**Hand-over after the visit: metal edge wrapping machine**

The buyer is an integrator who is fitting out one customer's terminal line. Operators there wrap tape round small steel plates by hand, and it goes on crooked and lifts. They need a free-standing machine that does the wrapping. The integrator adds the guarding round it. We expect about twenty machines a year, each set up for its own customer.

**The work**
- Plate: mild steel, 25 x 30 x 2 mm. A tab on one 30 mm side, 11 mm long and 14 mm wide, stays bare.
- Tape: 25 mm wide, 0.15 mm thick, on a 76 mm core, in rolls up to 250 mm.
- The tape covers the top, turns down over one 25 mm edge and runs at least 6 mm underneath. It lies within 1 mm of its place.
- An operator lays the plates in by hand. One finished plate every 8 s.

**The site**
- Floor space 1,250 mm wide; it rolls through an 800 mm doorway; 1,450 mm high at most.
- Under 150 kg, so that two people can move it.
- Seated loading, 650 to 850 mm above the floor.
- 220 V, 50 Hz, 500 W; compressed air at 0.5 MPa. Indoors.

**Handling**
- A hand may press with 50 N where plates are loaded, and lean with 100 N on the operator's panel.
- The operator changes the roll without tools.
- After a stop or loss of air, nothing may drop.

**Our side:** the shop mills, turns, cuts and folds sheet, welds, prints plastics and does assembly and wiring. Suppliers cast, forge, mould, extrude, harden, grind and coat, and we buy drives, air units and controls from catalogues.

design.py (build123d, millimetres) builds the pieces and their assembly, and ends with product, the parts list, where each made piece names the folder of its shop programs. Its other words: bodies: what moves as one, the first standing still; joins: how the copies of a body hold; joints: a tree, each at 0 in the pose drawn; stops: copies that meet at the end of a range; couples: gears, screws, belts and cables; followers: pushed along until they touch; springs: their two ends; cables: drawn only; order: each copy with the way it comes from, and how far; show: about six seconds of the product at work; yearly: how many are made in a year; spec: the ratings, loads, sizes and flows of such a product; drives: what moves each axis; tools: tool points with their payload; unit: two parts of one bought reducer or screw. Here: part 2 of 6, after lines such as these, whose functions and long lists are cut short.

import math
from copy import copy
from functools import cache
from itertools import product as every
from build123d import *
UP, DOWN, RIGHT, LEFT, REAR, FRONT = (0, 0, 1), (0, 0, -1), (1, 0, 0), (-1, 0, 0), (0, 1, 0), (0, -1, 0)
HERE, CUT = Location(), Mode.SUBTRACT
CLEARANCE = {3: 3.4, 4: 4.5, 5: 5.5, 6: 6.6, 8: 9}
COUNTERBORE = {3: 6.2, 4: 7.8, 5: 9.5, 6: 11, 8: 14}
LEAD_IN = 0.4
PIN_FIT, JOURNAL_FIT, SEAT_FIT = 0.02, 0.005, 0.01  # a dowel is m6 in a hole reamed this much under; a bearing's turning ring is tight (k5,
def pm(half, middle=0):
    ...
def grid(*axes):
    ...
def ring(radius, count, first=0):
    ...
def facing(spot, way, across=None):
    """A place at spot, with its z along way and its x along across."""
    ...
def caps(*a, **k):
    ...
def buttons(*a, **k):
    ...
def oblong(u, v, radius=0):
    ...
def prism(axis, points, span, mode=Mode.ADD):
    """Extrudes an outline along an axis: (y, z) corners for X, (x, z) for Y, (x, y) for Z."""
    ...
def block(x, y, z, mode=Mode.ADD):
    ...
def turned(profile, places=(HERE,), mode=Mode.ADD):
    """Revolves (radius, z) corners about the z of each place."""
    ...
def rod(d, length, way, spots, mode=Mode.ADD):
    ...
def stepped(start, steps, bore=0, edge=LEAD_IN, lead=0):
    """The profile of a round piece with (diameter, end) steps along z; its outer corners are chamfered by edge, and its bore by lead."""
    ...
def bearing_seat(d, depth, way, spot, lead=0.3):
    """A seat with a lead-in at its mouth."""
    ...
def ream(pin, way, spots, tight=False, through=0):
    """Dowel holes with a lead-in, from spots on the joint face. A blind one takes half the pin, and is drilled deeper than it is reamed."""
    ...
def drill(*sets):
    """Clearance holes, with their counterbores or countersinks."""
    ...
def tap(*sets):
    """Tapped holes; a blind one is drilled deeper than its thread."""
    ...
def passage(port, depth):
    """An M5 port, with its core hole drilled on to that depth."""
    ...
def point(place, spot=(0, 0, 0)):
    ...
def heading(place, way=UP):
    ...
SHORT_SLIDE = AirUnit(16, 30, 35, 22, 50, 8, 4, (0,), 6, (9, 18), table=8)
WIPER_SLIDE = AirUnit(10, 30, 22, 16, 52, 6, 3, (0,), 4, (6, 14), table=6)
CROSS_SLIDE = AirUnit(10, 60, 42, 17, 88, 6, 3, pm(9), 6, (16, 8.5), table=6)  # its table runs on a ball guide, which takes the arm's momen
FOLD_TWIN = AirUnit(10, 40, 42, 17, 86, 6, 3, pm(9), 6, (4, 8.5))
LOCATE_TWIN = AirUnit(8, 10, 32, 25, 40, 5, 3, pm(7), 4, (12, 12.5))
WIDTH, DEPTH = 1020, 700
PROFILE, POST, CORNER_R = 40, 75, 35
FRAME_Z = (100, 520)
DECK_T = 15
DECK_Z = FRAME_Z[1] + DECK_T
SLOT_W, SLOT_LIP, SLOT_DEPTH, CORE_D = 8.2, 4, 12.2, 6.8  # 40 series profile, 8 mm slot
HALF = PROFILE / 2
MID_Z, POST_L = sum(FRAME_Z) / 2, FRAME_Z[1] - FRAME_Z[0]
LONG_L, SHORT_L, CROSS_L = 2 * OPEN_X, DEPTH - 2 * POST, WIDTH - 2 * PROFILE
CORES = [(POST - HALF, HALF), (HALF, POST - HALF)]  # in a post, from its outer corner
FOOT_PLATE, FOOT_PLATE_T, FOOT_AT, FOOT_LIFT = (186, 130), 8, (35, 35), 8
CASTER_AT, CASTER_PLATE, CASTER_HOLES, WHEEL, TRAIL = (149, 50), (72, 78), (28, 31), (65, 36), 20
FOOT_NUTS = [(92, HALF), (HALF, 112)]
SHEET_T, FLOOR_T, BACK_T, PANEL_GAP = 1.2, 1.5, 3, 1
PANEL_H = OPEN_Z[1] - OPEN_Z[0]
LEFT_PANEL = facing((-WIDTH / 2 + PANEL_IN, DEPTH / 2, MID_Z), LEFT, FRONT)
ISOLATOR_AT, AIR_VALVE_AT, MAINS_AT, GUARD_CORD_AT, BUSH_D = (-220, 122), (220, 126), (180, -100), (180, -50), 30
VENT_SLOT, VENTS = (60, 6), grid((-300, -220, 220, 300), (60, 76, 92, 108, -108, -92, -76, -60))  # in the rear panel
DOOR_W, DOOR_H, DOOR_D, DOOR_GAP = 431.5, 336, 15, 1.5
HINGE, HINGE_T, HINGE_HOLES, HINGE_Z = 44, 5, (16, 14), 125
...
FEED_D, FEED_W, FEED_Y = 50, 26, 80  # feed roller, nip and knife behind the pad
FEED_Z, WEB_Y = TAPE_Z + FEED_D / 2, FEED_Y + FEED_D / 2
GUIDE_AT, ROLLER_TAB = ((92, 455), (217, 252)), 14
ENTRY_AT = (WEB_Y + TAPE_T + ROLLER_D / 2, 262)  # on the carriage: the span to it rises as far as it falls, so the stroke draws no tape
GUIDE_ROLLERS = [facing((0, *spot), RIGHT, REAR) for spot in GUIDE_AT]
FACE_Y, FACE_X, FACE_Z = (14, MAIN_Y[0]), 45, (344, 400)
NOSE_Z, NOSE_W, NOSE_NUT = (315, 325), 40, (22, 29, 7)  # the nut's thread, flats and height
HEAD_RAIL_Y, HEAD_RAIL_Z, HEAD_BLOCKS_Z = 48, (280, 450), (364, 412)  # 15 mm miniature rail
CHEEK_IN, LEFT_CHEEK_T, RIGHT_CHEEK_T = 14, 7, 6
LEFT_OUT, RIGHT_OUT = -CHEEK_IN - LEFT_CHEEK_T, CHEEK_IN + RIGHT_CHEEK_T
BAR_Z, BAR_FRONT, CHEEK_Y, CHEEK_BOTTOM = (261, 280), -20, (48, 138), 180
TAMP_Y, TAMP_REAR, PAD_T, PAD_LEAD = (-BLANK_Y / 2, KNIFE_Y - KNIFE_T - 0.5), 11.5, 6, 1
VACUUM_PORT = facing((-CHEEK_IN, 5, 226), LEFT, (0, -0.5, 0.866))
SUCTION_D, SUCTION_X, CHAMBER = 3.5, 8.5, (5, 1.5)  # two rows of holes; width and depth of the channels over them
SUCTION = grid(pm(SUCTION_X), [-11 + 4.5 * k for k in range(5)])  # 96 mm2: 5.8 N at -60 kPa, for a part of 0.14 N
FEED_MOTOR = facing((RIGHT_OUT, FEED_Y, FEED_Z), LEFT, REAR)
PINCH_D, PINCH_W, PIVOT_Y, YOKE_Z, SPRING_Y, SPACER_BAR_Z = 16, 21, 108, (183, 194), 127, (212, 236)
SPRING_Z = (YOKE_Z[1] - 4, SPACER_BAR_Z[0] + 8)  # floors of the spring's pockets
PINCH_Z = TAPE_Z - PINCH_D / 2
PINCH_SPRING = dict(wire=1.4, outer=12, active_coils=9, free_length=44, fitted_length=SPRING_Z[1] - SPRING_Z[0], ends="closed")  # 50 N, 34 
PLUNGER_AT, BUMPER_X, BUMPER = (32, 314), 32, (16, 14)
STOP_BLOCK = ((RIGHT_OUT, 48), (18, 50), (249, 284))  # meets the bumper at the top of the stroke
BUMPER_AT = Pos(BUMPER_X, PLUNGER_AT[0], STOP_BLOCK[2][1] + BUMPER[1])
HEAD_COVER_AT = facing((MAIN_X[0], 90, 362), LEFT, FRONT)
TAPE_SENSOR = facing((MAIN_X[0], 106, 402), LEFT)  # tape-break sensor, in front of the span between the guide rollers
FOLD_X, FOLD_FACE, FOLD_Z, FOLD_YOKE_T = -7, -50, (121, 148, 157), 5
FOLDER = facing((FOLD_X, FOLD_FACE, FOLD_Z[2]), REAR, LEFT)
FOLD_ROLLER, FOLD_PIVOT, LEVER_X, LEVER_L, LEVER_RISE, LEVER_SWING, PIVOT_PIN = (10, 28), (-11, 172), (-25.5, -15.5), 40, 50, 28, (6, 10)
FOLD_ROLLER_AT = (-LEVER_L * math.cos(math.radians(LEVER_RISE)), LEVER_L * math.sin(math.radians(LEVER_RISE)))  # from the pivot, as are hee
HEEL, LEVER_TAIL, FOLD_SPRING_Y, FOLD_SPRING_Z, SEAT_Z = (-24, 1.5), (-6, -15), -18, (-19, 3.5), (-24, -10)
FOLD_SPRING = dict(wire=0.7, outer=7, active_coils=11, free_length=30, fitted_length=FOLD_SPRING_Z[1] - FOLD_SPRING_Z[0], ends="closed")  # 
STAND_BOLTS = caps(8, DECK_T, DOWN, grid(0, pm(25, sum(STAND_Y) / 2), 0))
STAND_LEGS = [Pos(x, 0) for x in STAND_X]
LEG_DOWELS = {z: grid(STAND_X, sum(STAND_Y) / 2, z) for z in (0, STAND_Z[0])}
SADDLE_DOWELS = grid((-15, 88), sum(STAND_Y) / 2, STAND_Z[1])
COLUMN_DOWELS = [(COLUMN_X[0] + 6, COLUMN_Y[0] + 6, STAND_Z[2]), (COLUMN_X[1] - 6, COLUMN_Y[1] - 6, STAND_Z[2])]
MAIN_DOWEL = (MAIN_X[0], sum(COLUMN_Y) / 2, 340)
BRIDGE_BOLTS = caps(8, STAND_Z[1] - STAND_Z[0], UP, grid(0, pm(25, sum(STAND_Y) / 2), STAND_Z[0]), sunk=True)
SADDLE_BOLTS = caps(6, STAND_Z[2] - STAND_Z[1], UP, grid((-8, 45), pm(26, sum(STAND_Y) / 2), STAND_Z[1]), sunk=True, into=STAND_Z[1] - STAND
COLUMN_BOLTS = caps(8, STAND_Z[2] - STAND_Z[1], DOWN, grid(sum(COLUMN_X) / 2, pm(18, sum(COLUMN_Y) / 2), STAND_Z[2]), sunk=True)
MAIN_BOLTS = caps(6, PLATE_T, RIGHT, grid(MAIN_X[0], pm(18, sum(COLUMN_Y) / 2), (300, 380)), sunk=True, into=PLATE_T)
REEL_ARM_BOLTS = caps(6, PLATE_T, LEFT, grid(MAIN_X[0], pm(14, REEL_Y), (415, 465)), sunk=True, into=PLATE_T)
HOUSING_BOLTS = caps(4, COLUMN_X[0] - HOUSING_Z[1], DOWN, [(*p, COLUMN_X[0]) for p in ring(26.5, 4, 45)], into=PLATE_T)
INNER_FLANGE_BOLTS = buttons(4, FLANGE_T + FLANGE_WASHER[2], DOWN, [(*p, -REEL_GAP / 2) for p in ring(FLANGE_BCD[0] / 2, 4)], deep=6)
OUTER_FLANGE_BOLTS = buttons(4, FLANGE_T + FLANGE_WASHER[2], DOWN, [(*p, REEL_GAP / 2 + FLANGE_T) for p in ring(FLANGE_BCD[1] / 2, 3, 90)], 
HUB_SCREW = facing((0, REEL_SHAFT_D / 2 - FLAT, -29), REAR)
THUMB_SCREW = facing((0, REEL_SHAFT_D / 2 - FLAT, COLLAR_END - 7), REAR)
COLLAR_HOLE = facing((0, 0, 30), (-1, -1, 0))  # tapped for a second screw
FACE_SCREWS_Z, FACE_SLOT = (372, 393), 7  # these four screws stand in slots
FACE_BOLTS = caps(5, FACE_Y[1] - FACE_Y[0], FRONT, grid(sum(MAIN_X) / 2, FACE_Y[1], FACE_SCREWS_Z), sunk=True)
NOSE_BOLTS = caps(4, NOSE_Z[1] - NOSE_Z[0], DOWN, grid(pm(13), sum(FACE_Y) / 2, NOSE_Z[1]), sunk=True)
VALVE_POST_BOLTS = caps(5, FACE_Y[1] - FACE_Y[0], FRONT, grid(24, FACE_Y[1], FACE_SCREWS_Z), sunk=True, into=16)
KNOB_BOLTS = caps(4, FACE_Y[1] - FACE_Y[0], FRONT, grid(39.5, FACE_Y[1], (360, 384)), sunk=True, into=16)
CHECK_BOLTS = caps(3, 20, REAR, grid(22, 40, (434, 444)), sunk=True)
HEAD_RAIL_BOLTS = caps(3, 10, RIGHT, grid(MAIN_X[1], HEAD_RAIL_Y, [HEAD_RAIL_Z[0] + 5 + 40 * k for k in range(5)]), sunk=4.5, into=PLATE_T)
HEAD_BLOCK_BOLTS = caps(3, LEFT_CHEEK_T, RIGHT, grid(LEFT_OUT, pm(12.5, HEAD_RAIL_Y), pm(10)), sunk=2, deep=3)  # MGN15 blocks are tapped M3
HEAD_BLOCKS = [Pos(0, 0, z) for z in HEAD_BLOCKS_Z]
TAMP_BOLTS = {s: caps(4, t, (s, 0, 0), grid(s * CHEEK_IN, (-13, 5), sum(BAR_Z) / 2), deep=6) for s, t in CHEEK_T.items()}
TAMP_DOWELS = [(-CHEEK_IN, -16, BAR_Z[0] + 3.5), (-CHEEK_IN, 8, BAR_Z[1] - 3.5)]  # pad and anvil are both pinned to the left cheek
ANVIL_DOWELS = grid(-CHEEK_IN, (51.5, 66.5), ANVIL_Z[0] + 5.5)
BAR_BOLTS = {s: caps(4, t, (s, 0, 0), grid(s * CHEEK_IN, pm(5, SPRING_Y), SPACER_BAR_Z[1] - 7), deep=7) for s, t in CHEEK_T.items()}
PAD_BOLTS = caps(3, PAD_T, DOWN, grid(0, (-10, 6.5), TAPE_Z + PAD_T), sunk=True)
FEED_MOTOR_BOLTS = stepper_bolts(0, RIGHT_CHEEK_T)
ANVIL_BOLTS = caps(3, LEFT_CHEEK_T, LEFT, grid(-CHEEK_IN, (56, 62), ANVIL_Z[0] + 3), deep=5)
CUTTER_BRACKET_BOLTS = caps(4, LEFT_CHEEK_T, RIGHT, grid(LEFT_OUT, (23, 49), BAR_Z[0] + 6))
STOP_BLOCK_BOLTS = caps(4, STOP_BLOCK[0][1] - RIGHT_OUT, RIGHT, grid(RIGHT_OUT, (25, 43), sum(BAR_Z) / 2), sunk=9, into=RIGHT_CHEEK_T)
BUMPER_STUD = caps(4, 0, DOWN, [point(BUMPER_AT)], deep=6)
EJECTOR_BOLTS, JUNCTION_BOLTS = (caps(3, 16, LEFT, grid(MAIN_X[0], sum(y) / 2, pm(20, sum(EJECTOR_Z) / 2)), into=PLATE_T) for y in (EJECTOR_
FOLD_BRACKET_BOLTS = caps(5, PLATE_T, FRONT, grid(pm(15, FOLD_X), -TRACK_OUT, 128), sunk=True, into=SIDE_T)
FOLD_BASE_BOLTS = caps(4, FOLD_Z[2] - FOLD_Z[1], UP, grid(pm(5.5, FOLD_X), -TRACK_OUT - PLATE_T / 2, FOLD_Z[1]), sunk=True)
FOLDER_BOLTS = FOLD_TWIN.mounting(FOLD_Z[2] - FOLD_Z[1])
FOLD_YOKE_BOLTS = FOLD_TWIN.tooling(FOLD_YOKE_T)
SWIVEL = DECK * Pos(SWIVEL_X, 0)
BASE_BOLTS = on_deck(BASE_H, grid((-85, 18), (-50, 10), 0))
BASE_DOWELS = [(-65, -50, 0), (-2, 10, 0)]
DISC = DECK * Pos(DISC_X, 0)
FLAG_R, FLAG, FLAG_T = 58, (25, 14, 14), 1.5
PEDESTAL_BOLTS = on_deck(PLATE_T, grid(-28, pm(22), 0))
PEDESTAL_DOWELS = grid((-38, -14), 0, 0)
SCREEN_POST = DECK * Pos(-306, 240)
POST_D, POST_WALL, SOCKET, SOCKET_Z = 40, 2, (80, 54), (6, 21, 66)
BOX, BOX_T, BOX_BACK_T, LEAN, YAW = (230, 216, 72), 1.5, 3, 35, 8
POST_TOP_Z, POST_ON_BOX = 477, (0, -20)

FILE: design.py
SCREEN = SCREEN_POST * Pos(0, 0, POST_TOP_Z) * Rot(0, 0, YAW) * Rot(90 - LEAN, 0, 0) * Pos(-POST_ON_BOX[0], -POST_ON_BOX[1], BOX[2])
PANEL_Y, PANEL_CUT, BEZEL, BUTTONS, BUTTON_HOLE = 28, (192, 138), (204, 146), grid(pm(84), -84), 22.3  # 7-inch panel; 22 mm buttons
HATCH, HATCH_CUT, HATCHES = (76, 188), (60, 152), [Pos(x, 0) * Rot(180, 0, 0) for x in pm(68)]  # to the panel's clamps and the buttons' wires
HATCH_BOLTS = buttons(4, BOX_T, UP, grid(0, pm(HATCH[1] / 2 - 8), 0), deep=7)
SOCKET_BOLTS = caps(6, SOCKET_Z[1], UP, grid(pm(30), pm(30), 0), into=DECK_T)
SOCKET_SCREWS = [facing((0, POST_D / 2, z), REAR) for z in (34, 54)]

# ================================================================ ways through the deck
GROMMET = (24, 30)  # bore, hole
WAYS = {"end": (-450, 150), "middle": (-105, 85), "folder": (28, 108), "track": (-378, 292), "servo": (422, 215), "transfer": (440, 275)}
CONDUIT_AT, CONDUIT_TOP, CONDUIT_BORE, POST_WAY = (-29, 385), 270, 20, point(SCREEN_POST)[:2]
STATIONS = ((DECK, TRACK_DOWELS), (END, END_DOWELS), (SWIVEL, BASE_DOWELS), (DISC, PEDESTAL_DOWELS), (HEAD, LEG_DOWELS[0]))


# ================================================================ sheet metal
def folded(size, t, flanges):
    """A sheet on z = 0 to t, size wide between its bends, with (side, straight length, angle) flanges bent at radius t."""
    block(pm(size[0] / 2), pm(size[1] / 2), (0, t))
    for side, length, angle in flanges:
        reach, half = (size[0] / 2, size[1] / 2) if side[0] else (size[1] / 2, size[0] / 2)
        up, a = math.copysign(1, angle), math.radians(abs(angle))
        centre = Vector(reach, 2 * t if angle > 0 else -t)
        on_bend = lambda r, k: centre + Vector(r * math.sin(a * k), -up * r * math.cos(a * k))
        run = Vector(math.cos(a), up * math.sin(a)) * length
        with BuildSketch(Plane((0, 0, 0), x_dir=side, z_dir=Vector(side).cross(Vector(UP)))) as section:
            with BuildLine():
                for r in (t, 2 * t):
                    ThreePointArc(on_bend(r, 0), on_bend(r, 0.5), on_bend(r, 1))
                Line(on_bend(t, 0), on_bend(2 * t, 0))
                Polyline(on_bend(t, 1), on_bend(t, 1) + run, on_bend(2 * t, 1) + run, on_bend(2 * t, 1))
            make_face()
        extrude(section.sketch, half, both=True)


def tray(size, t, sides=(RIGHT, LEFT, REAR, FRONT), angle=-90):
    """The base size, thickness and flanges of a tray with these outer sizes."""
    return [size[k] - 2 * t * sum(bool(s[k]) for s in sides) for k in (0, 1)], t, [(s, size[2] - 2 * t, angle) for s in sides]


DOOR_FOLD = tray((DOOR_W, DOOR_H, DOOR_D), SHEET_T, angle=90)
BOX_FOLD = tray((*BOX[:2], BOX[2] - BOX_BACK_T), BOX_T, angle=90)
BIN_FOLD = tray(BIN, SHEET_T, angle=90)
SIDE_COVER_FOLD = tray((*SIDE_COVER, COVER_D), SHEET_T, (RIGHT, LEFT, FRONT), 90)
HEAD_COVER_FOLD = tray((*HEAD_COVER, COVER_D), SHEET_T, (RIGHT, LEFT, FRONT), 90)
CHUTE_FOLD = ((CHUTE_W - 4 * CHUTE_T, CHUTE_L), CHUTE_T, [(REAR, CHUTE_TAB, -CHUTE_SLOPE), (RIGHT, CHUTE_SIDE, 90), (LEFT, CHUTE_SIDE, 90)])
FLAG_FOLD = ((FLAG[0] - 1.5 * FLAG_T, FLAG[1]), FLAG_T, [(LEFT, FLAG[2] - 2 * FLAG_T, 90)])
OVER = Rot(180, 0, 0)  # a tray is drawn lying on its face
ON_COVER = Pos(0, 0, COVER_D) * OVER
ON_CHUTE = CHUTE * Rot(CHUTE_SLOPE, 0, 0) * Pos(0, -CHUTE_L / 2, CHUTE_T)
ON_FLAG = Pos((FLAG[0] + 1.5 * FLAG_T) / 2, 0) * OVER


def pierce(d, spots, t):
    rod(d, t + 2, UP, [(p[0], p[1], -1) for p in spots], CUT)


def spots_of(bolts, place=HERE):
    return [point(place.inverse() * seat) for seat in bolts.seats]


# ================================================================ cabinet
def slot(u, v, turn):
    """A T-slot's outline, opening at (u, v) toward -v before it is turned."""
    side = [(SLOT_W / 2, 0), (SLOT_W / 2, SLOT_LIP), (10, SLOT_LIP), (10, 7), (4.5, SLOT_DEPTH)]
    return [tuple(point(Pos(u, v) * Rot(0, 0, turn), (a, b, 0))[:2]) for a, b in side + [(-a, b) for a, b in side[::-1]]]


def rail(length):
    with BuildPart() as part:
        prism("Z", oblong(pm(HALF), pm(HALF), 1.5), pm(length / 2))
        for turn, (u, v) in zip((0, 90, 180, 270), ring(HALF, 4, -90)):
            prism("Z", slot(u, v, turn), pm(length / 2), CUT)
        for u, v in grid(pm(15), pm(15)):
            prism("Z", oblong(pm(3, u), pm(3, v), 1), pm(length / 2), CUT)
        rod(CORE_D, length, UP, [(0, 0, -length / 2)], CUT)
    return part.part


def make_long_rail():
    return rail(LONG_L)


def make_short_rail():
    return rail(SHORT_L)


def make_cross_member():
    return rail(CROSS_L)


def make_corner_post():
    void = [(42, 3), (42, 9), (48, 15), (48, 25), (52, 30), (63, 30), (68, 35), (68, 43)]
    with BuildPart() as part:
        prism("Z", [(0, 0, CORNER_R), (POST, 0, 1), (POST, PROFILE), (PROFILE, POST), (0, POST, 1)], (0, POST_L))
        for u, v, turn in ((POST - HALF, 0, 0), (POST, HALF, 90), (HALF, POST, 180), (0, POST - HALF, 270)):
            prism("Z", slot(u, v, turn), (0, POST_L), CUT)
        prism("Z", [(3, 3, CORNER_R - 3), *void, *[(v, u) for u, v in void[::-1]]], (0, POST_L), CUT)
        for u, v in ((POST - 5, 5), (5, POST - 5)):
            prism("Z", oblong(pm(3, u), pm(3, v), 1), (0, POST_L), CUT)
        rod(CORE_D, POST_L, UP, [(*p, 0) for p in CORES], CUT)
        for z, way in ((0, UP), (POST_L, DOWN)):
            rod(POST_TOP.d, POST_TOP.thread, way, [(*p, z) for p in CORES], CUT)
    return part.part


def strip(length):
    """Cover strip: two barbed legs snap behind the slot's lips. Its face is y = 0."""
    w = SLOT_W / 2 - 0.05
    side = [(w, 0), (w, SLOT_LIP + 0.05), (w + 0.5, SLOT_LIP + 0.05), (w - 0.4, SLOT_LIP + 2), (w - 1, SLOT_LIP + 2), (w - 1, 1.2)]
    with BuildPart() as part:
        prism("Z", side + [(-u, v) for u, v in side[::-1]], pm(length / 2))
    return part.part


HINGE_STRIPS = (2 * HINGE_Z - HINGE, POST_L / 2 - HINGE_Z - HINGE / 2)  # between the hinges, and beyond each


def make_long_strip():
    return strip(LONG_L)


def make_short_strip():
    return strip(SHORT_L)


def make_post_strip():
    return strip(POST_L)


def make_middle_strip():
    return strip(HINGE_STRIPS[0])


def make_end_strip():
    return strip(HINGE_STRIPS[1])


def make_foot_plate():
    t, (u, v) = FOOT_PLATE_T, FOOT_PLATE
    with BuildPart() as part:
        prism("Z", [(0, 0, CORNER_R), (u, 0, 3), (u, v - 30, 3), (u - 80, v, 3), (0, v, 3)], pm(t / 2))
        casters = grid(pm(CASTER_HOLES[0], CASTER_AT[0]), pm(CASTER_HOLES[1], CASTER_AT[1]))
        for d, spots in ((CLEARANCE[8], CORES + FOOT_NUTS), (12, [FOOT_AT]), (CASTER_BOLTS.d, casters), (FLOOR_BOLTS.d, [FLOOR_HOLE])):
            rod(d, t, UP, [(*p, -t / 2) for p in spots], CUT)
    return part.part


ON_DECK = Pos(0, DEPTH / 2, DECK_Z)


def make_deck():
    own = ON_DECK.inverse()
    with BuildPart() as part:
        prism("Z", oblong(pm(WIDTH / 2), pm(DEPTH / 2), CORNER_R), (-DECK_T, 0))
        drill(POST_TOP.on(own), RAIL_TOP.on(own), CROSS_TOP.on(own), STAND_BOLTS.on(*[own * HEAD * leg for leg in STAND_LEGS]))
        tap(TRACK_FOOT.on(own * DECK), END_FOOT.on(own * END), BASE_BOLTS.on(own * SWIVEL), PEDESTAL_BOLTS.on(own * DISC), SOCKET_BOLTS.on(own * SCREEN_POST))
        tap(SIDE_COVER_BOLTS.on(own * SIDE_COVER_AT), EARTH_BOLT.on(own * DECK_EARTH))
        for d, spots in ((DOWEL[0] - PIN_FIT, [point(place, spot)[:2] for place, spots in STATIONS for spot in spots]), (GROMMET[1], [*WAYS.values(), POST_WAY]), (24, [CONDUIT_AT])):
            rod(d, DECK_T, DOWN, [point(own, (*p, DECK_Z)) for p in spots], CUT)
    return part.part


def panel(length):
    prism("Z", oblong(pm(length / 2 - PANEL_GAP), pm(PANEL_H / 2 - PANEL_GAP), 2), (0, SHEET_T))
    drill(panel_bolts(length))


def make_left_panel():
    with BuildPart() as part:
        panel(SHORT_L)
        pierce(BUSH_D, [AIR_VALVE_AT], SHEET_T)
        drill(SWITCH_BOLTS.on(Pos(*AIR_VALVE_AT)), AIR_UNIT_BOLTS.on(LEFT_PANEL.inverse() * AIR_UNIT))
    return part.part


def make_right_panel():
    with BuildPart() as part:
        panel(SHORT_L)
        pierce(BUSH_D, [ISOLATOR_AT], SHEET_T)
        pierce(16.3, [MAINS_AT, GUARD_CORD_AT], SHEET_T)  # glands M16
        drill(SWITCH_BOLTS.on(Pos(*ISOLATOR_AT)))
    return part.part


def make_rear_panel():
    with BuildPart() as part:
        panel(LONG_L)
        with BuildSketch():
            with Locations(*VENTS):
                SlotOverall(*VENT_SLOT)
        extrude(amount=SHEET_T, mode=CUT)
    return part.part


ON_FLOOR = Pos(0, DEPTH / 2, FRAME_Z[0])


def make_floor_panel():
    x, y, corner = CROSS_L / 2 - PANEL_GAP, DEPTH / 2 - PROFILE - PANEL_GAP, POST - PROFILE + 2
    half = [(x - corner, -y), (x, corner - y), (x, y - corner), (x - corner, y)]
    with BuildPart() as part:
        prism("Z", half + [(-u, -v) for u, v in half], (0, FLOOR_T))
        drill(FLOOR_BOLTS.on(ON_FLOOR.inverse()))
        pierce(CLINCH[4][0], spots_of(MANIFOLD_BOLTS.on(MANIFOLD), ON_FLOOR), FLOOR_T)
        pierce(DRAIN[1], [point(ON_FLOOR.inverse(), (*DRAIN_AT, 0))], FLOOR_T)
        with BuildSketch():
            with Locations(*[(u, v - DEPTH / 2) for u, v in FLOOR_VENTS]):
                SlotOverall(*VENT_SLOT)
        extrude(amount=FLOOR_T, mode=CUT)
    return part.part


BEARER_HEEL = -15


def make_floor_bearer():
    (w, t), y = BEARER, BEARER_HEEL
    with BuildPart() as part:
        prism("X", [(y, 0), (y + w, 0), (y + w, t), (y + t, t), (y + t, w), (y, w)], pm(BEARER_L / 2))
        drill(BEARER_BOLTS)
    return part.part


def make_door():
    with BuildPart() as part:
        folded(*DOOR_FOLD)
        prism("Z", oblong(pm(HANDLE_CUT[0] / 2, HANDLE_X), pm(HANDLE_CUT[1] / 2), 1), (0, SHEET_T), CUT)
        pierce(CLINCH[5][0], spots_of(HINGE_DOOR.on(*HINGES)), SHEET_T)
    return part.part


def make_side_cover():
    with BuildPart() as part:
        folded(*SIDE_COVER_FOLD)
        pierce(CLEARANCE[5], spots_of(SIDE_COVER_BOLTS, ON_COVER), SHEET_T)
    return part.part


def make_head_cover():
    with BuildPart() as part:
        folded(*HEAD_COVER_FOLD)
        pierce(CLEARANCE[5], spots_of(HEAD_COVER_BOLTS, ON_COVER), SHEET_T)
    return part.part


def make_cover_spacer():
    with BuildPart() as part:
        turned(stepped(0, [(12, COVER_D - SHEET_T)], CLEARANCE[5]))
    return part.part


def make_control_plate():
    with BuildPart() as part:
        prism("Z", oblong(pm(BACK_PLATE[0] / 2), pm(BACK_PLATE[1] / 2), 5), (-BACK_T, 0))
        drill(BACK_BOLTS)
        for d, seats in ((EARTH_BOLT.d, [MAIN_EARTH]), (DIN_BOLTS.d, CONTROL_NUTS)):
            rod(CLINCH[d][0], BACK_T, DOWN, [point(seat) for seat in seats], CUT)
    return part.part


# ================================================================ track
def track_side(side):
    """What both side plates have: bearing seat, axle slot, notches for the guides, and screw holes."""
    y = sorted((side * TRACK_IN, side * TRACK_OUT))
    prism("Y", oblong(TRACK_X, TRACK_Z, 1), y)
    bearing_seat(TRACK_SEAT, TRACK_BEARING[3], (0, side, 0), (PULLEY_X[0], side * TRACK_IN, PULLEY_Z))
    rod(16, SIDE_T, REAR, [(PULLEY_X[0], y[0], PULLEY_Z)], CUT)
    r = AXLE_D / 2 + 0.1
    prism("Y", oblong((AXLE_SLOT[0] - r, AXLE_SLOT[1] + r), pm(r, PULLEY_Z), r - 0.3), y, CUT)
    for place in GUIDES[side]:
        x, _, z = point(place, (0, 0, GUIDE[1] / 2))
        block(pm(GUIDE[0] / 2 + 0.1, x), y, pm(GUIDE[1] / 2, z), CUT)
    drill(BED_BOLTS[side], SPACER_BOLTS[side].on(*SPACERS), TENSION[side], STOP_BOLTS[side])
    tap(LEG_TOP.on(*LEGS[side]), GUIDE_BOLTS.on(*GUIDES[side]))


def make_front_plate():
    with BuildPart() as part:
        track_side(-1)
        block(pm(GUIDE[0] / 2, GUIDE_X[0]), (-TRACK_OUT, -TRACK_IN), (TRACK_Z[0], RELIEF_Z), CUT)
        rod(4, SIDE_T, REAR, [(x, -TRACK_OUT, z) for x, z in SPARE_HOLES], CUT)
        tap(CHUTE_BOLTS, MID_UPRIGHT.on(Pos(MID_X, 0)), GATE_BRACKET.on(Pos(MID_X, 0)), FOLD_BRACKET_BOLTS.on(Pos(HEAD_X, 0)))
    return part.part


def make_rear_plate():
    with BuildPart() as part:
        track_side(1)
        block(NOTCH_X, (TRACK_IN, TRACK_OUT), (NOTCH_Z, TRACK_Z[1]), CUT)
        tap(TRACK_MOTOR_BOLTS.on(TRACK_MOTOR), FENCE_BOLTS, HANGER_BOLTS.on(*HANGERS))
        rod(4, SIDE_T, FRONT, [point(place) for place in FIBRES], CUT)
    return part.part


def make_track_leg():
    with BuildPart() as part:
        block(pm(LEG_W / 2), (-TRACK_OUT - LEG_T, -TRACK_OUT), (0, LEG_H))
        for x in pm(4):
            block(pm(1.75, x), (-TRACK_OUT - LEG_T, -TRACK_OUT - LEG_T + 1), (0, LEG_H), CUT)
        drill(LEG_TOP, LEG_BOTTOM)
    return part.part


def make_track_foot():
    with BuildPart() as part:
        block((LEG_X[0] - LEG_W / 2, LEG_X[1] + LEG_W / 2), pm(TRACK_OUT), (0, PLATE_T))
        drill(TRACK_FOOT)
        tap(LEG_BOTTOM.on(*LEGS[-1], *LEGS[1]))
        ream(DOWEL, UP, TRACK_DOWELS, through=PLATE_T)
    return part.part


def make_belt_bed():
    top = BELT_TOP - BELT_T - 0.1
    with BuildPart() as part:
        block(BED_X, pm(TRACK_IN), (top - BED_T, top))
        tap(*BED_BOLTS.values())
    return part.part


def make_track_spacer():
    with BuildPart() as part:
        block(pm(SPACER_T / 2), pm(TRACK_IN), SPACER_Z)
        tap(*SPACER_BOLTS.values())
    return part.part


def make_guide():  # above, it leads the part; below, the belt's return run
    x, (run, back) = GUIDE[0] / 2, GUIDE_LEAD
    with BuildPart() as part:
        prism("Z", [(-x, -TRACK_OUT), (x, -TRACK_OUT), (x, -LANE - back), (x - run, -LANE), (run - x, -LANE), (-x, -LANE - back)], (0, GUIDE[1]))
        drill(GUIDE_BOLTS)
    return part.part


def make_end_stop():
    length, thick, below = LEDGE
    with BuildPart() as part:
        block((STOP_X, TRACK_X[1]), pm(TRACK_IN), (NOTCH_Z, TRACK_Z[1] - 1))
        block((STOP_X - length, STOP_X), pm(TAB_W / 2), (BELT_TOP - below - thick, BELT_TOP - below))
        tap(*STOP_BOLTS.values())
    return part.part


SET_SCREW, PULLEY_SCREW = (facing((0, d / 2 - FLAT, 0), REAR) for d in (AXLE_D, PULLEY_BORE))  # their tips, on the flats of the shafts


def set_screw_hole(d, radius, z=0):
    rod(d, radius, REAR, [(0, 0, z)], CUT)


def crowned(profile):
    """A pulley's profile, with the outer thirds of its face tapered."""
    r, k = PULLEY_D / 2, [radius for radius, _ in profile].index(PULLEY_D / 2)
    lowered = [(radius - CROWN * (radius > r - 1), z) for radius, z in profile]
    return lowered[:k + 1] + [(r, z) for z in pm(PULLEY_W / 6)] + lowered[k + 1:]


def make_drive_pulley():
    with BuildPart() as part:
        turned(crowned(stepped(-PULLEY_W / 2, [(PULLEY_D, PULLEY_W / 2)], PULLEY_BORE + 0.02, lead=LEAD_IN)))
        set_screw_hole(5, PULLEY_D / 2)
    return part.part


def make_idler_pulley():
    with BuildPart() as part:
        turned(crowned(stepped(-PULLEY_W / 2, [(PULLEY_D, PULLEY_W / 2)], 15)))
        for side in (-1, 1):
            bearing_seat(IDLER_SEAT, TRACK_BEARING[3], (0, 0, -side), (0, 0, side * PULLEY_W / 2))
    return part.part


JOURNAL_END = SHOULDER + TRACK_BEARING[3] + 1  # beyond it the shaft is eased, so that the bearing slides up to its seat


def make_drive_shaft():
    with BuildPart() as part:
        turned(stepped(DRIVE_SHAFT[0], [(TRACK_JOURNAL, -SHOULDER), (PULLEY_BORE - SEAT_FIT, SHOULDER), (TRACK_JOURNAL, DRIVE_SHAFT[1])]))
        turned([(AXLE_D / 2 - SEAT_FIT, JOURNAL_END), (AXLE_D, JOURNAL_END), (AXLE_D, DRIVE_SHAFT[1]), (AXLE_D / 2 - SEAT_FIT, DRIVE_SHAFT[1])], mode=CUT)
        block(pm(AXLE_D), (PULLEY_BORE / 2 - FLAT, AXLE_D), pm(6), CUT)
    return part.part


def make_idler_axle():
    with BuildPart() as part:
        turned(stepped(-TRACK_OUT, [(IDLER_JOURNAL, TRACK_OUT)]))
        rod(TENSION[1].d, 2 * AXLE_D, RIGHT, grid(-AXLE_D, 0, pm(TRACK_OUT - SIDE_T / 2)), CUT)  # tapped for the tension screws
    return part.part


def make_axle_collar():
    with BuildPart() as part:
        turned(stepped(0, [(11, SHOULDER - PULLEY_W / 2)], AXLE_D + 0.1, 0.2, 0.3))
    return part.part


def make_motor_mount():
    with BuildPart() as part:
        prism("Z", oblong(pm(STEPPER / 2), pm(STEPPER / 2), 3), (0, MOUNT_L))
        rod(STEPPER_PILOT + 0.1, MOUNT_L, UP, [(0, 0, 0)], CUT)
        rod(20, STEPPER / 2, REAR, [(0, 0, MOUNT_L / 2 + 2)], CUT)  # window for the coupling's key
        drill(TRACK_MOTOR_BOLTS)
    return part.part


def make_load_fence():
    x0, x1 = FENCE_X
    with BuildPart() as part:
        prism("Y", [(x0, TRACK_Z[1]), (x1, TRACK_Z[1]), (x1, FENCE_Z), (x0 + FENCE_POST[0], FENCE_Z, 5.5), (x0 + FENCE_POST[0], FENCE_POST[1]), (x0, FENCE_POST[1])], (TRACK_IN - 1, TRACK_OUT + 1))
        finger, low = (PICK_X - BLANK_X / 2 - 8, PICK_X - BLANK_X / 2), BELT_TOP + SKIM  # it stops the part under the cup
        block(finger, (LANE + 5, TRACK_IN - 0.2), (low, TRACK_Z[1] + 8))
        block(finger, (-BLANK_Y / 4, LANE + 5), (low, low + TOE_H))
        drill(FENCE_BOLTS)
    return part.part


def make_chute():
    with BuildPart() as part:
        folded(*CHUTE_FOLD)
        drill(CHUTE_BOLTS.on(ON_CHUTE.inverse()))
    return part.part


def make_chute_lip():
    z = TRACK_Z[1] + CHUTE_T
    with BuildPart() as part:
        block(pm(CHUTE_W / 2 - 2, CHUTE_X), (-TRACK_OUT, -TRACK_IN), (z, z + LIP_T))
        drill(CHUTE_BOLTS)
    return part.part


def make_scrap_bin():
    with BuildPart() as part:
        folded(*BIN_FOLD)
    return part.part


def make_hanger():
    x, (z0, z1) = (HANGER_X[1] - HANGER_X[0]) / 2, HANGER_Z
    with BuildPart() as part:
        prism("Y", [(-x, z0), (6 - x, z0), (6 - x, 45, 4), (x - 8, 45, 4), (x - 8, z0 + 3), (x, z0 + 3), (x, z1), (-x, z1)], (0, HANGER_T))
        drill(HANGER_BOLTS)
        tap(AMPLIFIER_BOLTS)
    return part.part


def make_short_hanger():
    x, (z0, z1) = (SHORT_HANGER_X[1] - SHORT_HANGER_X[0]) / 2, HANGER_Z
    with BuildPart() as part:
        prism("Y", [(-x, z0), (4 - x, z0), (4 - x, 48, 4), (x, 48), (x, z1), (-x, z1)], (0, HANGER_T))
        drill(HANGER_BOLTS)
        tap(AMPLIFIER_BOLTS)
    return part.part


# ================================================================ end station
def make_end_foot():
    with BuildPart() as part:
        prism("Z", oblong(END_FOOT_X, pm(END_FOOT_W / 2), 2), (0, PLATE_T))
        drill(END_FOOT, END_UPRIGHT, END_RIB_FOOT)
        ream(DOWEL, UP, END_DOWELS, through=PLATE_T)
    return part.part


def make_end_upright():
    with BuildPart() as part:
        block((-PLATE_T, 0), pm(END_UPRIGHT_W / 2), (PLATE_T, END_UPRIGHT_H))
        drill(END_RIB_BACK, END_LIFT_BOLTS.on(END_LIFT))
        tap(END_UPRIGHT)
    return part.part


def make_end_rib():
    with BuildPart() as part:
        prism("Y", END_RIB, pm(RIB_T / 2))
        tap(END_RIB_FOOT, END_RIB_BACK)
    return part.part

def make_cross_bracket():
    with BuildPart() as part:
        block((-PLATE_T, CROSS_X), (CROSS_FACE + CROSS_SLIDE.tail, CROSS_REAR), (LIFT_TOP, CROSS_Z + CROSS_SLIDE.width / 2 + 1.5))
        block((CROSS_X, 26), (CROSS_FACE + CROSS_SLIDE.tail, CROSS_REAR), (LIFT_TOP, LIFT_TOP + CROSS_BASE_T))
        drill(CROSS_BRACKET_BOLTS.on(END_LIFT_OUT), END_CROSS_BOLTS.on(END_CROSS))
    return part.part


def make_reach_arm():
    z = pm(CROSS_SLIDE.width / 2, CROSS_Z)
    with BuildPart() as part:
        block(WEB_X, (CROSS_FACE, TILT_Y), z)
        block((WEB_X[1], CROSS_X + CROSS_SLIDE.height), (CROSS_FACE, CROSS_FACE + REACH_BOLTS.thick), z)
        drill(REACH_BOLTS.on(END_CROSS))
        tap(TILT_BOLTS)
    return part.part


def make_tilt_plate():
    u, half = WIPER_SLIDE, WIPER_SLIDE.width / 2 + 2
    edge = [point(WIPER, (x, 0, z))[::2] for x, z in ((-half, u.nose - 4), (half, u.nose - 4), (half, u.tail + 4))]
    with BuildPart() as part:
        prism("Y", [(WEB_X[0] - 2, edge[0][1], 2), *[(*p, 2) for p in edge], (WEB_X[0] - 2, edge[2][1], 2)], (TILT_Y, TILT_Y + TILT_T))
        drill(TILT_BOLTS, WIPER_BOLTS.on(WIPER))
    return part.part


def make_wiper_pad():
    """Its sole lies level, though its slide leans."""
    half, lean = WIPER_SLIDE.width / 2, math.radians(TILT)
    sole = lambda x: (WIPER_FACE[1] - WIPER_PAD_Z + x * math.sin(lean)) / math.cos(lean)
    with BuildPart() as part:
        prism("Y", [(-half, 0), (half, 0), (half, sole(half - 2)), (half - 2, sole(half - 2)), (-half, sole(-half))], WIPER_PAD_Y)
        passage(CUP, CUP_WAY - 0.5)  # the cup's vacuum
        passage(CUP_PORT, WIPER_PAD_Y[1] - CUP.position.Y + 2)
        drill(WIPER_PAD_BOLTS)
    return part.part


# ================================================================ middle station
def make_middle_upright():
    with BuildPart() as part:
        block(MID_UPRIGHT_X, (-TRACK_OUT - PLATE_T, -TRACK_OUT), (TRACK_Z[0], MID_TOP))
        drill(MID_UPRIGHT, ARM_BOLTS)
    return part.part


def make_press_arm():
    (x0, x1), left = MID_UPRIGHT_X, -SHORT_SLIDE.width / 2 - 2
    with BuildPart() as part:
        prism("Z", [(x0, -TRACK_OUT), (x1, -TRACK_OUT), (x1, ARM_Y + PLATE_T, 3), (left, ARM_Y + PLATE_T), (left, ARM_Y), (x0, ARM_Y, 10)], (ARM_Z, MID_TOP))
        drill(PRESS_BOLTS.on(PRESS))
        tap(ARM_BOLTS)
    return part.part


def make_press_pad():
    with BuildPart() as part:
        prism("Z", oblong(pm(PAD_SIZE / 2), pm(PAD_SIZE / 2), 1), (PAD_Z, PRESS_FACE))
        drill(PRESS_PAD_BOLTS.on(PRESS))
    return part.part


def make_press_foot():  # it irons the tape on top and, against the belt, the fold below
    with BuildPart() as part:
        prism("Z", oblong(pm(PAD_SIZE / 2), pm(LANE - 1), 1), (PRESS_FOOT_Z, PAD_Z))
        drill(PRESS_PAD_BOLTS.on(PRESS))
    return part.part


def make_gate_bracket():
    lobe = SHORT_SLIDE.width / 2 + 1.5
    with BuildPart() as part:
        prism("Y", [(-40, 143), (-40, 112), (-lobe, 112, 5.5), (-lobe, 79, 16), (lobe, 79, 16), (lobe, 112, 5.5), (40, 112), (40, 143), (lobe + 5, 143), (lobe, 148), (-lobe, 148), (-lobe - 5, 143)], (-TRACK_OUT - GATE_T, -TRACK_OUT))
        drill(GATE_BRACKET, GATE_BOLTS.on(GATE))
    return part.part


def make_gate_adapter():
    with BuildPart() as part:
        block(pm(LOCATE_TWIN.width / 2), (LOCATE_FACE + LOCATE_TWIN.tail, LOCATE_FACE + LOCATE_TWIN.nose), (GATE_FACE, GATE_FACE + ADAPTER_T))
        drill(GATE_ADAPTER_BOLTS.on(GATE))
        tap(LOCATE_BOLTS.on(LOCATE))
    return part.part


def make_locator():  # its finger stops the part, and its toe squares it against the rear guide
    x, z, low = pm(LOCATOR_X), GATE_FACE + ADAPTER_T, BELT_TOP + SKIM
    with BuildPart() as part:
        block(x, (LOCATE_FACE, LOCATOR_Y[1]), (z + 4, z + LOCATE_TWIN.height - 4))
        block(x, LOCATOR_Y, (low, z + 4))
        block(x, (LOCATOR_Y[1], TOE_Y), (low, low + TOE_H))
        block((x[0], STOP_FINGER[0]), (TOE_Y, STOP_FINGER[1]), (low, low + TOE_H))
        drill(LOCATOR_BOLTS.on(LOCATE))
    return part.part


# ================================================================ folder
def make_folder_bracket():
    with BuildPart() as part:
        block(pm(23, FOLD_X), (-TRACK_OUT - PLATE_T, -TRACK_OUT), FOLD_Z[:2])
        drill(FOLD_BRACKET_BOLTS)
        tap(FOLD_BASE_BOLTS)
    return part.part


def make_folder_base():
    with BuildPart() as part:
        block(pm(FOLD_TWIN.width / 2, FOLD_X), (FOLD_FACE + FOLD_TWIN.tail, -TRACK_OUT), FOLD_Z[1:])
        drill(FOLD_BASE_BOLTS)
        tap(FOLDER_BOLTS.on(FOLDER))
    return part.part


def make_folder_yoke():  # a flange on the cylinder, a cheek for the pivot, and a seat for the spring that is also the lever's stop
    (y, z), face, foot, top = FOLD_PIVOT, FOLD_FACE + FOLD_YOKE_T, FOLD_Z[2] + 1, FOLD_Z[2] + FOLD_TWIN.height - 1
    cheek, low, stop = (LEVER_X[0] - PIVOT_PIN[1] + 0.1, LEVER_X[0] - 0.1), z + SEAT_Z[0], y + LEVER_TAIL[0]
    under = [(FOLD_FACE, foot), (2 - TRACK_OUT, foot, 5.5), (8 - TRACK_OUT, low), (stop, low)]
    with BuildPart() as part:
        block((LEVER_X[1], FOLD_X + 12), (FOLD_FACE, face), (foot, top))
        prism("X", [*under, (stop, z + SEAT_Z[1]), (face, z + SEAT_Z[1], 5.5), (face, top), (FOLD_FACE, top)], (cheek[1], LEVER_X[1]))
        prism("X", [*under, (y + 7, z - 7, 5), (y + 7, z + 7, 6), (y - 10, z + 7, 6), (face, top), (FOLD_FACE, top)], cheek)
        rod(PIVOT_PIN[0] + 0.03, PIVOT_PIN[1], RIGHT, [(cheek[0], y, z)], CUT)
        rod(FOLD_SPRING["outer"] + 0.5, SEAT_Z[1] - FOLD_SPRING_Z[0], UP, [(sum(LEVER_X) / 2, y + FOLD_SPRING_Y, z + FOLD_SPRING_Z[0])], CUT)
        drill(FOLD_YOKE_BOLTS.on(FOLDER))
    return part.part


def make_fold_lever():
    (y, z), (stop, low) = FOLD_ROLLER_AT, LEVER_TAIL
    with BuildPart() as part:
        prism("X", [(stop, low, 1), (1, low, 2), (7, -1, 6), (y + 4, z + 7, 4), (y - 7, z + 2.5, 4), HEEL, (stop, HEEL[1], 3.5)], LEVER_X)
        for d, spot in ((5, (0, 0)), (4, FOLD_ROLLER_AT)):  # tapped for the pivot screw and the roller's stud
            rod(d, LEVER_X[1] - LEVER_X[0], RIGHT, [(LEVER_X[0], *spot)], CUT)
        rod(FOLD_SPRING["outer"] + 0.5, FOLD_SPRING_Z[1] - HEEL[1], UP, [(sum(LEVER_X) / 2, FOLD_SPRING_Y, HEEL[1])], CUT)
    return part.part


def make_fold_spring():
    return coil(FOLD_SPRING)


# ================================================================ head: stand, plate and reel
def make_stand_leg():
    with BuildPart() as part:
        block(pm(STAND_LEG / 2), STAND_Y, (0, STAND_Z[0]))
        tap(STAND_BOLTS, BRIDGE_BOLTS)
        ream(DOWEL, UP, [(0, sum(STAND_Y) / 2, 0)])
        ream(DOWEL, DOWN, [(0, sum(STAND_Y) / 2, STAND_Z[0])], tight=True)
    return part.part


def make_stand_bridge():
    with BuildPart() as part:
        prism("Z", oblong((STAND_X[0] - 25, STAND_X[1] + 30), STAND_Y, 2), STAND_Z[:2])
        drill(BRIDGE_BOLTS.on(*STAND_LEGS))
        tap(SADDLE_BOLTS)
        ream(DOWEL, UP, LEG_DOWELS[STAND_Z[0]], through=STAND_Z[1] - STAND_Z[0])
        ream(DOWEL, DOWN, SADDLE_DOWELS, tight=True, through=STAND_Z[1] - STAND_Z[0])
    return part.part


def make_stand_saddle():
    with BuildPart() as part:
        prism("Z", oblong((COLUMN_X[0] - 8, STAND_X[1] + 30), STAND_Y, 2), STAND_Z[1:])
        drill(SADDLE_BOLTS, COLUMN_BOLTS)
        ream(DOWEL, UP, SADDLE_DOWELS, through=STAND_Z[2] - STAND_Z[1])
        ream(DOWEL, DOWN, COLUMN_DOWELS, tight=True, through=STAND_Z[2] - STAND_Z[1])
    return part.part


def make_column():
    with BuildPart() as part:
        block(COLUMN_X, COLUMN_Y, (STAND_Z[2], COLUMN_TOP))
        block((MAIN_X[0], COLUMN_X[1]), COLUMN_Y, (MAIN_Z[0], COLUMN_TOP), CUT)  # the head plate stands on this step
        tap(COLUMN_BOLTS, MAIN_BOLTS)
        ream(DOWEL, UP, COLUMN_DOWELS)
        ream(DOWEL, LEFT, [MAIN_DOWEL], tight=True, through=MAIN_X[0] - COLUMN_X[0])
    return part.part


def make_head_plate():
    (y0, y1), (z0, z1), (t0, t1), low = MAIN_Y, MAIN_Z, pm(ROLLER_TAB, GUIDE_AT[1][0]), GUIDE_AT[1][1] - ROLLER_TAB
    with BuildPart() as part:
        prism("X", [(y0, z0), (t0, z0, 3.5), (t0, low, 6), (t1, low, 6), (t1, z0, 3.5), (y1, z0), (y1, COLUMN_TOP, 10), (REEL_Y + 45, z1, 10), (y0, z1, 10)], MAIN_X)
        prism("X", oblong((145, 220), (z0 + 22, 385), 12), MAIN_X, CUT)  # lightening window
        drill(MAIN_BOLTS)
        rod(DOWEL[0] + PIN_FIT, PLATE_T, RIGHT, [MAIN_DOWEL], CUT)
        tap(REEL_ARM_BOLTS, FACE_BOLTS, HEAD_RAIL_BOLTS, EJECTOR_BOLTS, JUNCTION_BOLTS, HEAD_COVER_BOLTS.on(HEAD_COVER_AT))
        rod(6, PLATE_T, RIGHT, [point(place, (0, 0, MAIN_X[0])) for place in GUIDE_ROLLERS], CUT)
        rod(4, PLATE_T, RIGHT, [point(TAPE_SENSOR)], CUT)
    return part.part


def make_reel_arm():
    y, r, neck = pm(REEL_ARM_W / 2, REEL_Y), REEL_ARM_R, REEL_Z - REEL_ARM_R
    with BuildPart() as part:
        prism("X", [(y[0], REEL_ARM_Z, 3), (y[1], REEL_ARM_Z, 3), (y[1], neck - 40, 40), (REEL_Y + r, neck - 5, 40), (REEL_Y + r, REEL_Z + r, r - 1),
                    (REEL_Y - r, REEL_Z + r, r - 1), (REEL_Y - r, neck - 5, 40), (y[0], neck - 40, 40)], (COLUMN_X[0], MAIN_X[0]))
        rod(HOUSING_D[2], PLATE_T, RIGHT, [(COLUMN_X[0], REEL_Y, REEL_Z)], CUT)
        drill(REEL_ARM_BOLTS)
        tap(HOUSING_BOLTS.on(REEL))
    return part.part


REEL_BEARINGS_Z = (HOUSING_Z[0] + HOUSING_LIP, MAIN_X[0] - REEL_BEARING[3])


def make_reel_housing():
    with BuildPart() as part:
        turned(stepped(HOUSING_Z[0], [(HOUSING_D[0], HOUSING_Z[1]), (HOUSING_D[1], COLUMN_X[0]), (HOUSING_D[2] - 0.04, MAIN_X[0])], 24))
        bearing_seat(REEL_BEARING[2] + SEAT_FIT, MAIN_X[0] - REEL_BEARINGS_Z[0], DOWN, (0, 0, MAIN_X[0]))
        drill(HOUSING_BOLTS)
    return part.part


def make_bearing_spacer():  # between the inner rings
    with BuildPart() as part:
        turned(stepped(REEL_BEARINGS_Z[0] + REEL_BEARING[3], [(REEL_BEARING[1] - 0.7, REEL_BEARINGS_Z[1])], REEL_BEARING[0] + 0.1, 0.3, 0.3))
    return part.part


KEY_Z = BRAKE_Z + BRAKE_T / 2


def make_reel_shaft():
    with BuildPart() as part:
        turned(stepped(REEL_SHAFT_Z[0], [(REEL_STUD_D, HOUSING_Z[0] - 1), (REEL_JOURNAL, MAIN_X[0]), (REEL_SHAFT_D, REEL_SHAFT_Z[1])], edge=0.5))
        block(pm(REEL_SHAFT_D), (REEL_SHAFT_D / 2 - FLAT, REEL_SHAFT_D), (HUB_Z, REEL_SHAFT_Z[1]), CUT)  # flat for hub screw and thumb screw
        with BuildSketch(Plane((0, REEL_STUD_D / 2 - 2.5, KEY_Z - 2), x_dir=UP, z_dir=REAR)):
            SlotOverall(KEY[1], KEY[0] - PIN_FIT)  # keyway DIN 6885, P9
        extrude(amount=KEY[0], mode=CUT)
    return part.part


def make_friction_washer():
    with BuildPart() as part:
        turned(stepped(0, [(HOUSING_D[0] - 1, FELT_T)], 24, 0))
    return part.part


KEYWAY = (KEY[0] + 0.06, REEL_STUD_D / 2 + 1.8)  # width, and its floor from the axis


def make_brake_disc():
    with BuildPart() as part:
        turned(stepped(0, [(BRAKE_D, BRAKE_T)], REEL_STUD_D + 0.1, lead=LEAD_IN))
        block((0, KEYWAY[1]), pm(KEYWAY[0] / 2), (0, BRAKE_T), CUT)
    return part.part


def coil(spring):
    with BuildPart() as part:
        turned(stepped(0, [(spring["outer"], spring["fitted_length"])], spring["outer"] - 2 * spring["wire"], 0))
    return part.part


def make_brake_spring():
    return coil(BRAKE_SPRING)


def make_reel_hub():
    with BuildPart() as part:
        turned(stepped(HUB_Z, [(HUB_D, -REEL_GAP / 2), (CORE - 0.2, REEL_GAP / 2)], REEL_SHAFT_D + 0.03, 0.8, LEAD_IN))
        turned(oblong((CORE_RING[0] / 2, CORE), CORE_GROOVE), mode=CUT)
        bearing_seat(FLANGE_BCD[1] + FLANGE_WASHER[1] + 2, 4, DOWN, (0, 0, REEL_GAP / 2))  # room for the outer flange's screws
        turned([(0, REEL_GAP / 2 - 4), (REEL_SHAFT_D / 2 + LEAD_IN, REEL_GAP / 2 - 4), (0, REEL_GAP / 2 - 4 - REEL_SHAFT_D / 2 - LEAD_IN)], mode=CUT)
        set_screw_hole(5, HUB_D / 2, HUB_SCREW.position.Z)
        tap(INNER_FLANGE_BOLTS)
    return part.part


def make_reel_collar():
    with BuildPart() as part:
        turned(stepped(REEL_GAP / 2 + FLANGE_T, [(COLLAR_D, COLLAR_END)], REEL_SHAFT_D + 0.1, lead=LEAD_IN))
        rod(5, COLLAR_D / 2, heading(COLLAR_HOLE), [point(COLLAR_HOLE)], CUT)
        set_screw_hole(5, COLLAR_D / 2, THUMB_SCREW.position.Z)
        tap(OUTER_FLANGE_BOLTS)
    return part.part


def make_inner_flange():
    with BuildPart() as part:
        turned(stepped(-REEL_GAP / 2 - FLANGE_T, [(REEL_D, -REEL_GAP / 2)], HUB_D + 0.4, 0))
        drill(INNER_FLANGE_BOLTS)
    return part.part


def make_outer_flange():
    with BuildPart() as part:
        turned(stepped(REEL_GAP / 2, [(REEL_D, REEL_GAP / 2 + FLANGE_T)], REEL_SHAFT_D + 0.5, 0))
        drill(OUTER_FLANGE_BOLTS)
    return part.part


def make_guide_roller():
    lane, end = TAPE_W / 2 + 0.5, MAIN_X[1] + ROLLER_PIN[1] - 0.3
    with BuildPart() as part:
        turned(stepped(MAIN_X[1] + 0.3, [(14, -lane - 4), (ROLLER_D + 6, -lane), (ROLLER_D, lane), (ROLLER_D + 6, end)], ROLLER_PIN[0] + 0.1, 0, LEAD_IN))
    return part.part


def make_entry_roller():
    with BuildPart() as part:
        turned(stepped(0.3 - CHEEK_IN, [(ROLLER_D, CHEEK_IN - 0.3)], 5.1, lead=LEAD_IN))
    return part.part


# ================================================================ head: cylinder mounting
def make_face_plate():
    x, z = NOSE_W / 2, FACE_Z[0]
    with BuildPart() as part:
        prism("Y", [(-x, NOSE_Z[1]), (x, NOSE_Z[1]), (x, z, 5.5), (FACE_X, z), (FACE_X, FACE_Z[1]), (MAIN_X[0], FACE_Z[1]), (MAIN_X[0], z), (-x, z, 5.5)], FACE_Y)
        for bolts in (FACE_BOLTS, VALVE_POST_BOLTS):
            for d, depth in ((CLEARANCE[bolts.d], bolts.thick), (COUNTERBORE[bolts.d], bolts.sunk)):
                with BuildSketch(Plane.XZ.offset(-FACE_Y[0])):
                    with Locations(*[(u + FACE_SLOT / 2, v) for u, _, v in spots_of(bolts)]):
                        SlotCenterToCenter(FACE_SLOT, d)
                extrude(amount=-depth, mode=CUT)
        drill(KNOB_BOLTS)
        tap(NOSE_BOLTS)
    return part.part


def make_nose_plate():
    with BuildPart() as part:
        prism("Z", oblong(pm(NOSE_W / 2), (-18, FACE_Y[1]), 2), NOSE_Z)
        rod(NOSE_NUT[0] + 0.2, NOSE_Z[1] - NOSE_Z[0], UP, [(0, 0, NOSE_Z[0])], CUT)
        drill(NOSE_BOLTS)
    return part.part


def make_valve_post():
    with BuildPart() as part:
        prism("Y", [(18, 364), (30, 364), (30, MAIN_Z[1] - 12, 3.5), (53, MAIN_Z[1] - 12), (53, MAIN_Z[1]), (18, MAIN_Z[1])], (FACE_Y[1], FACE_Y[1] + VALVE_POST_BOLTS.into))
        tap(VALVE_POST_BOLTS, CHECK_BOLTS)
    return part.part


def make_plunger_bracket():
    x, z, low = RIGHT_OUT + 1, PLUNGER_AT[1], BUMPER_AT.position.Z
    with BuildPart() as part:
        prism("Y", [(x, low), (FACE_X, low), (FACE_X, 392), (34, 392), (34, z + 7, 3.5), (x, z + 7)], (FACE_Y[1], FACE_Y[1] + KNOB_BOLTS.into))
        rod(8, FACE_X - x, RIGHT, [(x, *PLUNGER_AT)], CUT)
        tap(KNOB_BOLTS, BUMPER_STUD)
    return part.part


# ================================================================ head: carriage
CHEEK_REAR = [(CHEEK_Y[0], CHEEK_BOTTOM, 2), (CHEEK_Y[1], CHEEK_BOTTOM, 2), (CHEEK_Y[1], 240, 5), (112, BAR_Z[1], 5)]
CHEEK_FRONT = [(BAR_FRONT, BAR_Z[1]), (BAR_FRONT, BAR_Z[0])]
PIVOT_Z = PINCH_Z
CHEEK_PINS = [(PIVOT_Y, PIVOT_Z), ENTRY_AT]  # tight in the left cheek, a slip fit in the right one


def make_left_cheek():
    y, top = pm(20, HEAD_RAIL_Y), HEAD_BLOCKS_Z[1] + 21
    with BuildPart() as part:
        prism("X", [*CHEEK_REAR, (y[1], BAR_Z[1], 6), (y[1], top, 3), (y[0], top, 3), (y[0], BAR_Z[1], 6), *CHEEK_FRONT,
                    (62, BAR_Z[0], 3.5), (62, 232, 3.5), (CHEEK_Y[0], 222)], (LEFT_OUT, -CHEEK_IN))
        rod(5 - PIN_FIT, LEFT_CHEEK_T, RIGHT, [(LEFT_OUT, *spot) for spot in CHEEK_PINS], CUT)
        ream(SMALL_DOWEL, LEFT, TAMP_DOWELS + ANVIL_DOWELS, tight=True, through=LEFT_CHEEK_T)
        drill(HEAD_BLOCK_BOLTS.on(*HEAD_BLOCKS), TAMP_BOLTS[-1], BAR_BOLTS[-1], ANVIL_BOLTS, CUTTER_BRACKET_BOLTS)
    return part.part


def make_right_cheek():
    y, top = (PLUNGER_AT[0] - 6, PLUNGER_AT[0] + 8), PLUNGER_AT[1] + 8
    with BuildPart() as part:
        prism("X", [*CHEEK_REAR, (y[1], BAR_Z[1], 6), (y[1], top, 3), (y[0], top, 3), (y[0], BAR_Z[1], 6), *CHEEK_FRONT, (CHEEK_Y[0], BAR_Z[0], 3.5)], (CHEEK_IN, RIGHT_OUT))
        for d, spots in ((5 + PIN_FIT, CHEEK_PINS), (5.5, [PLUNGER_AT]), (STEPPER_PILOT + 0.1, [(FEED_Y, FEED_Z)])):
            rod(d, RIGHT_CHEEK_T, RIGHT, [(CHEEK_IN, *spot) for spot in spots], CUT)
        drill(TAMP_BOLTS[1], BAR_BOLTS[1])
        tap(FEED_MOTOR_BOLTS.on(FEED_MOTOR), STOP_BLOCK_BOLTS)
    return part.part


def make_stop_block():
    x, y, z = STOP_BLOCK
    with BuildPart() as part:
        prism("X", oblong(y, z, 3), x)
        block((x[0], x[0] + 8), y, (z[0], BAR_Z[0]), CUT)  # the knife holder passes under this step
        drill(STOP_BLOCK_BOLTS)
    return part.part


JOINT_STUD = caps(8, 0, UP, [(0, 0, BAR_Z[1])], deep=12)


def make_tamp_block():
    y, (_, port_y, port_z), z = TAMP_Y[0], point(VACUUM_PORT), TAPE_Z + PAD_T
    with BuildPart() as part:
        prism("X", [(y, z), (TAMP_REAR, z), (TAMP_REAR, BAR_Z[1]), (BAR_FRONT, BAR_Z[1]), (BAR_FRONT, 256, 1), (y, 256, 3.5)], pm(CHEEK_IN))
        rod(3.3, port_z - z, UP, [(SUCTION_X, port_y, z)], CUT)  # vacuum passage
        passage(VACUUM_PORT, CHEEK_IN + SUCTION_X + 2)
        ream(SMALL_DOWEL, RIGHT, TAMP_DOWELS)
        tap(JOINT_STUD, PAD_BOLTS, *TAMP_BOLTS.values())
    return part.part


def make_tamp_pad():  # bedded on the block with flange sealant; the tape runs in under its chamfered rear edge
    (y0, y1), top, (w, deep), middle = TAMP_Y, TAPE_Z + PAD_T, CHAMBER, sum(y for _, y, _ in spots_of(PAD_BOLTS)) / 2
    with BuildPart() as part:
        prism("X", [(y0, TAPE_Z), (y1 - 2 * PAD_LEAD, TAPE_Z), (y1, TAPE_Z + PAD_LEAD), (y1, top), (y0, top)], pm(CHEEK_IN))
        for x in pm(SUCTION_X):
            prism("Z", oblong(pm(w / 2, x), (y0 + 1.8, TAMP_REAR - 2), 2), (top - deep, top), CUT)
        block(pm(SUCTION_X), pm(w / 2, middle), (top - deep, top), CUT)
        rod(SUCTION_D, PAD_T, UP, [(*spot, TAPE_Z) for spot in SUCTION], CUT)
        drill(PAD_BOLTS)
    return part.part


def make_feed_roller():
    with BuildPart() as part:
        turned(stepped(-FEED_W / 2, [(FEED_D, FEED_W / 2)], AXLE_D + 0.02, lead=LEAD_IN))
        set_screw_hole(5, FEED_D / 2, -6)
    return part.part


def make_spring_bar():
    with BuildPart() as part:
        block(pm(CHEEK_IN), pm(10, SPRING_Y), SPACER_BAR_Z)
        rod(PINCH_SPRING["outer"] + 1, SPRING_Z[1] - SPACER_BAR_Z[0], UP, [(0, SPRING_Y, SPACER_BAR_Z[0])], CUT)
        tap(*BAR_BOLTS.values())
    return part.part


def make_pinch_yoke():
    x, gap, y = CHEEK_IN - 0.2, PINCH_W / 2 + 0.2, (FEED_Y - 6, CHEEK_Y[1] + 8)
    with BuildPart() as part:
        prism("Z", [(-x, y[0]), (-gap, y[0]), (-gap, FEED_Y + 13, 3.5), (gap, FEED_Y + 13, 3.5), (gap, y[0]), (x, y[0]), (x, y[1], 3), (-x, y[1], 3)], YOKE_Z)
        rod(4 - PIN_FIT, 2 * x, RIGHT, [(-x, FEED_Y, PINCH_Z)], CUT)
        rod(5.1, 2 * x, RIGHT, [(-x, PIVOT_Y, PIVOT_Z)], CUT)
        rod(PINCH_SPRING["outer"] + 1, YOKE_Z[1] - SPRING_Z[0], DOWN, [(0, SPRING_Y, YOKE_Z[1])], CUT)
    return part.part


def make_pinch_spring():
    return coil(PINCH_SPRING)
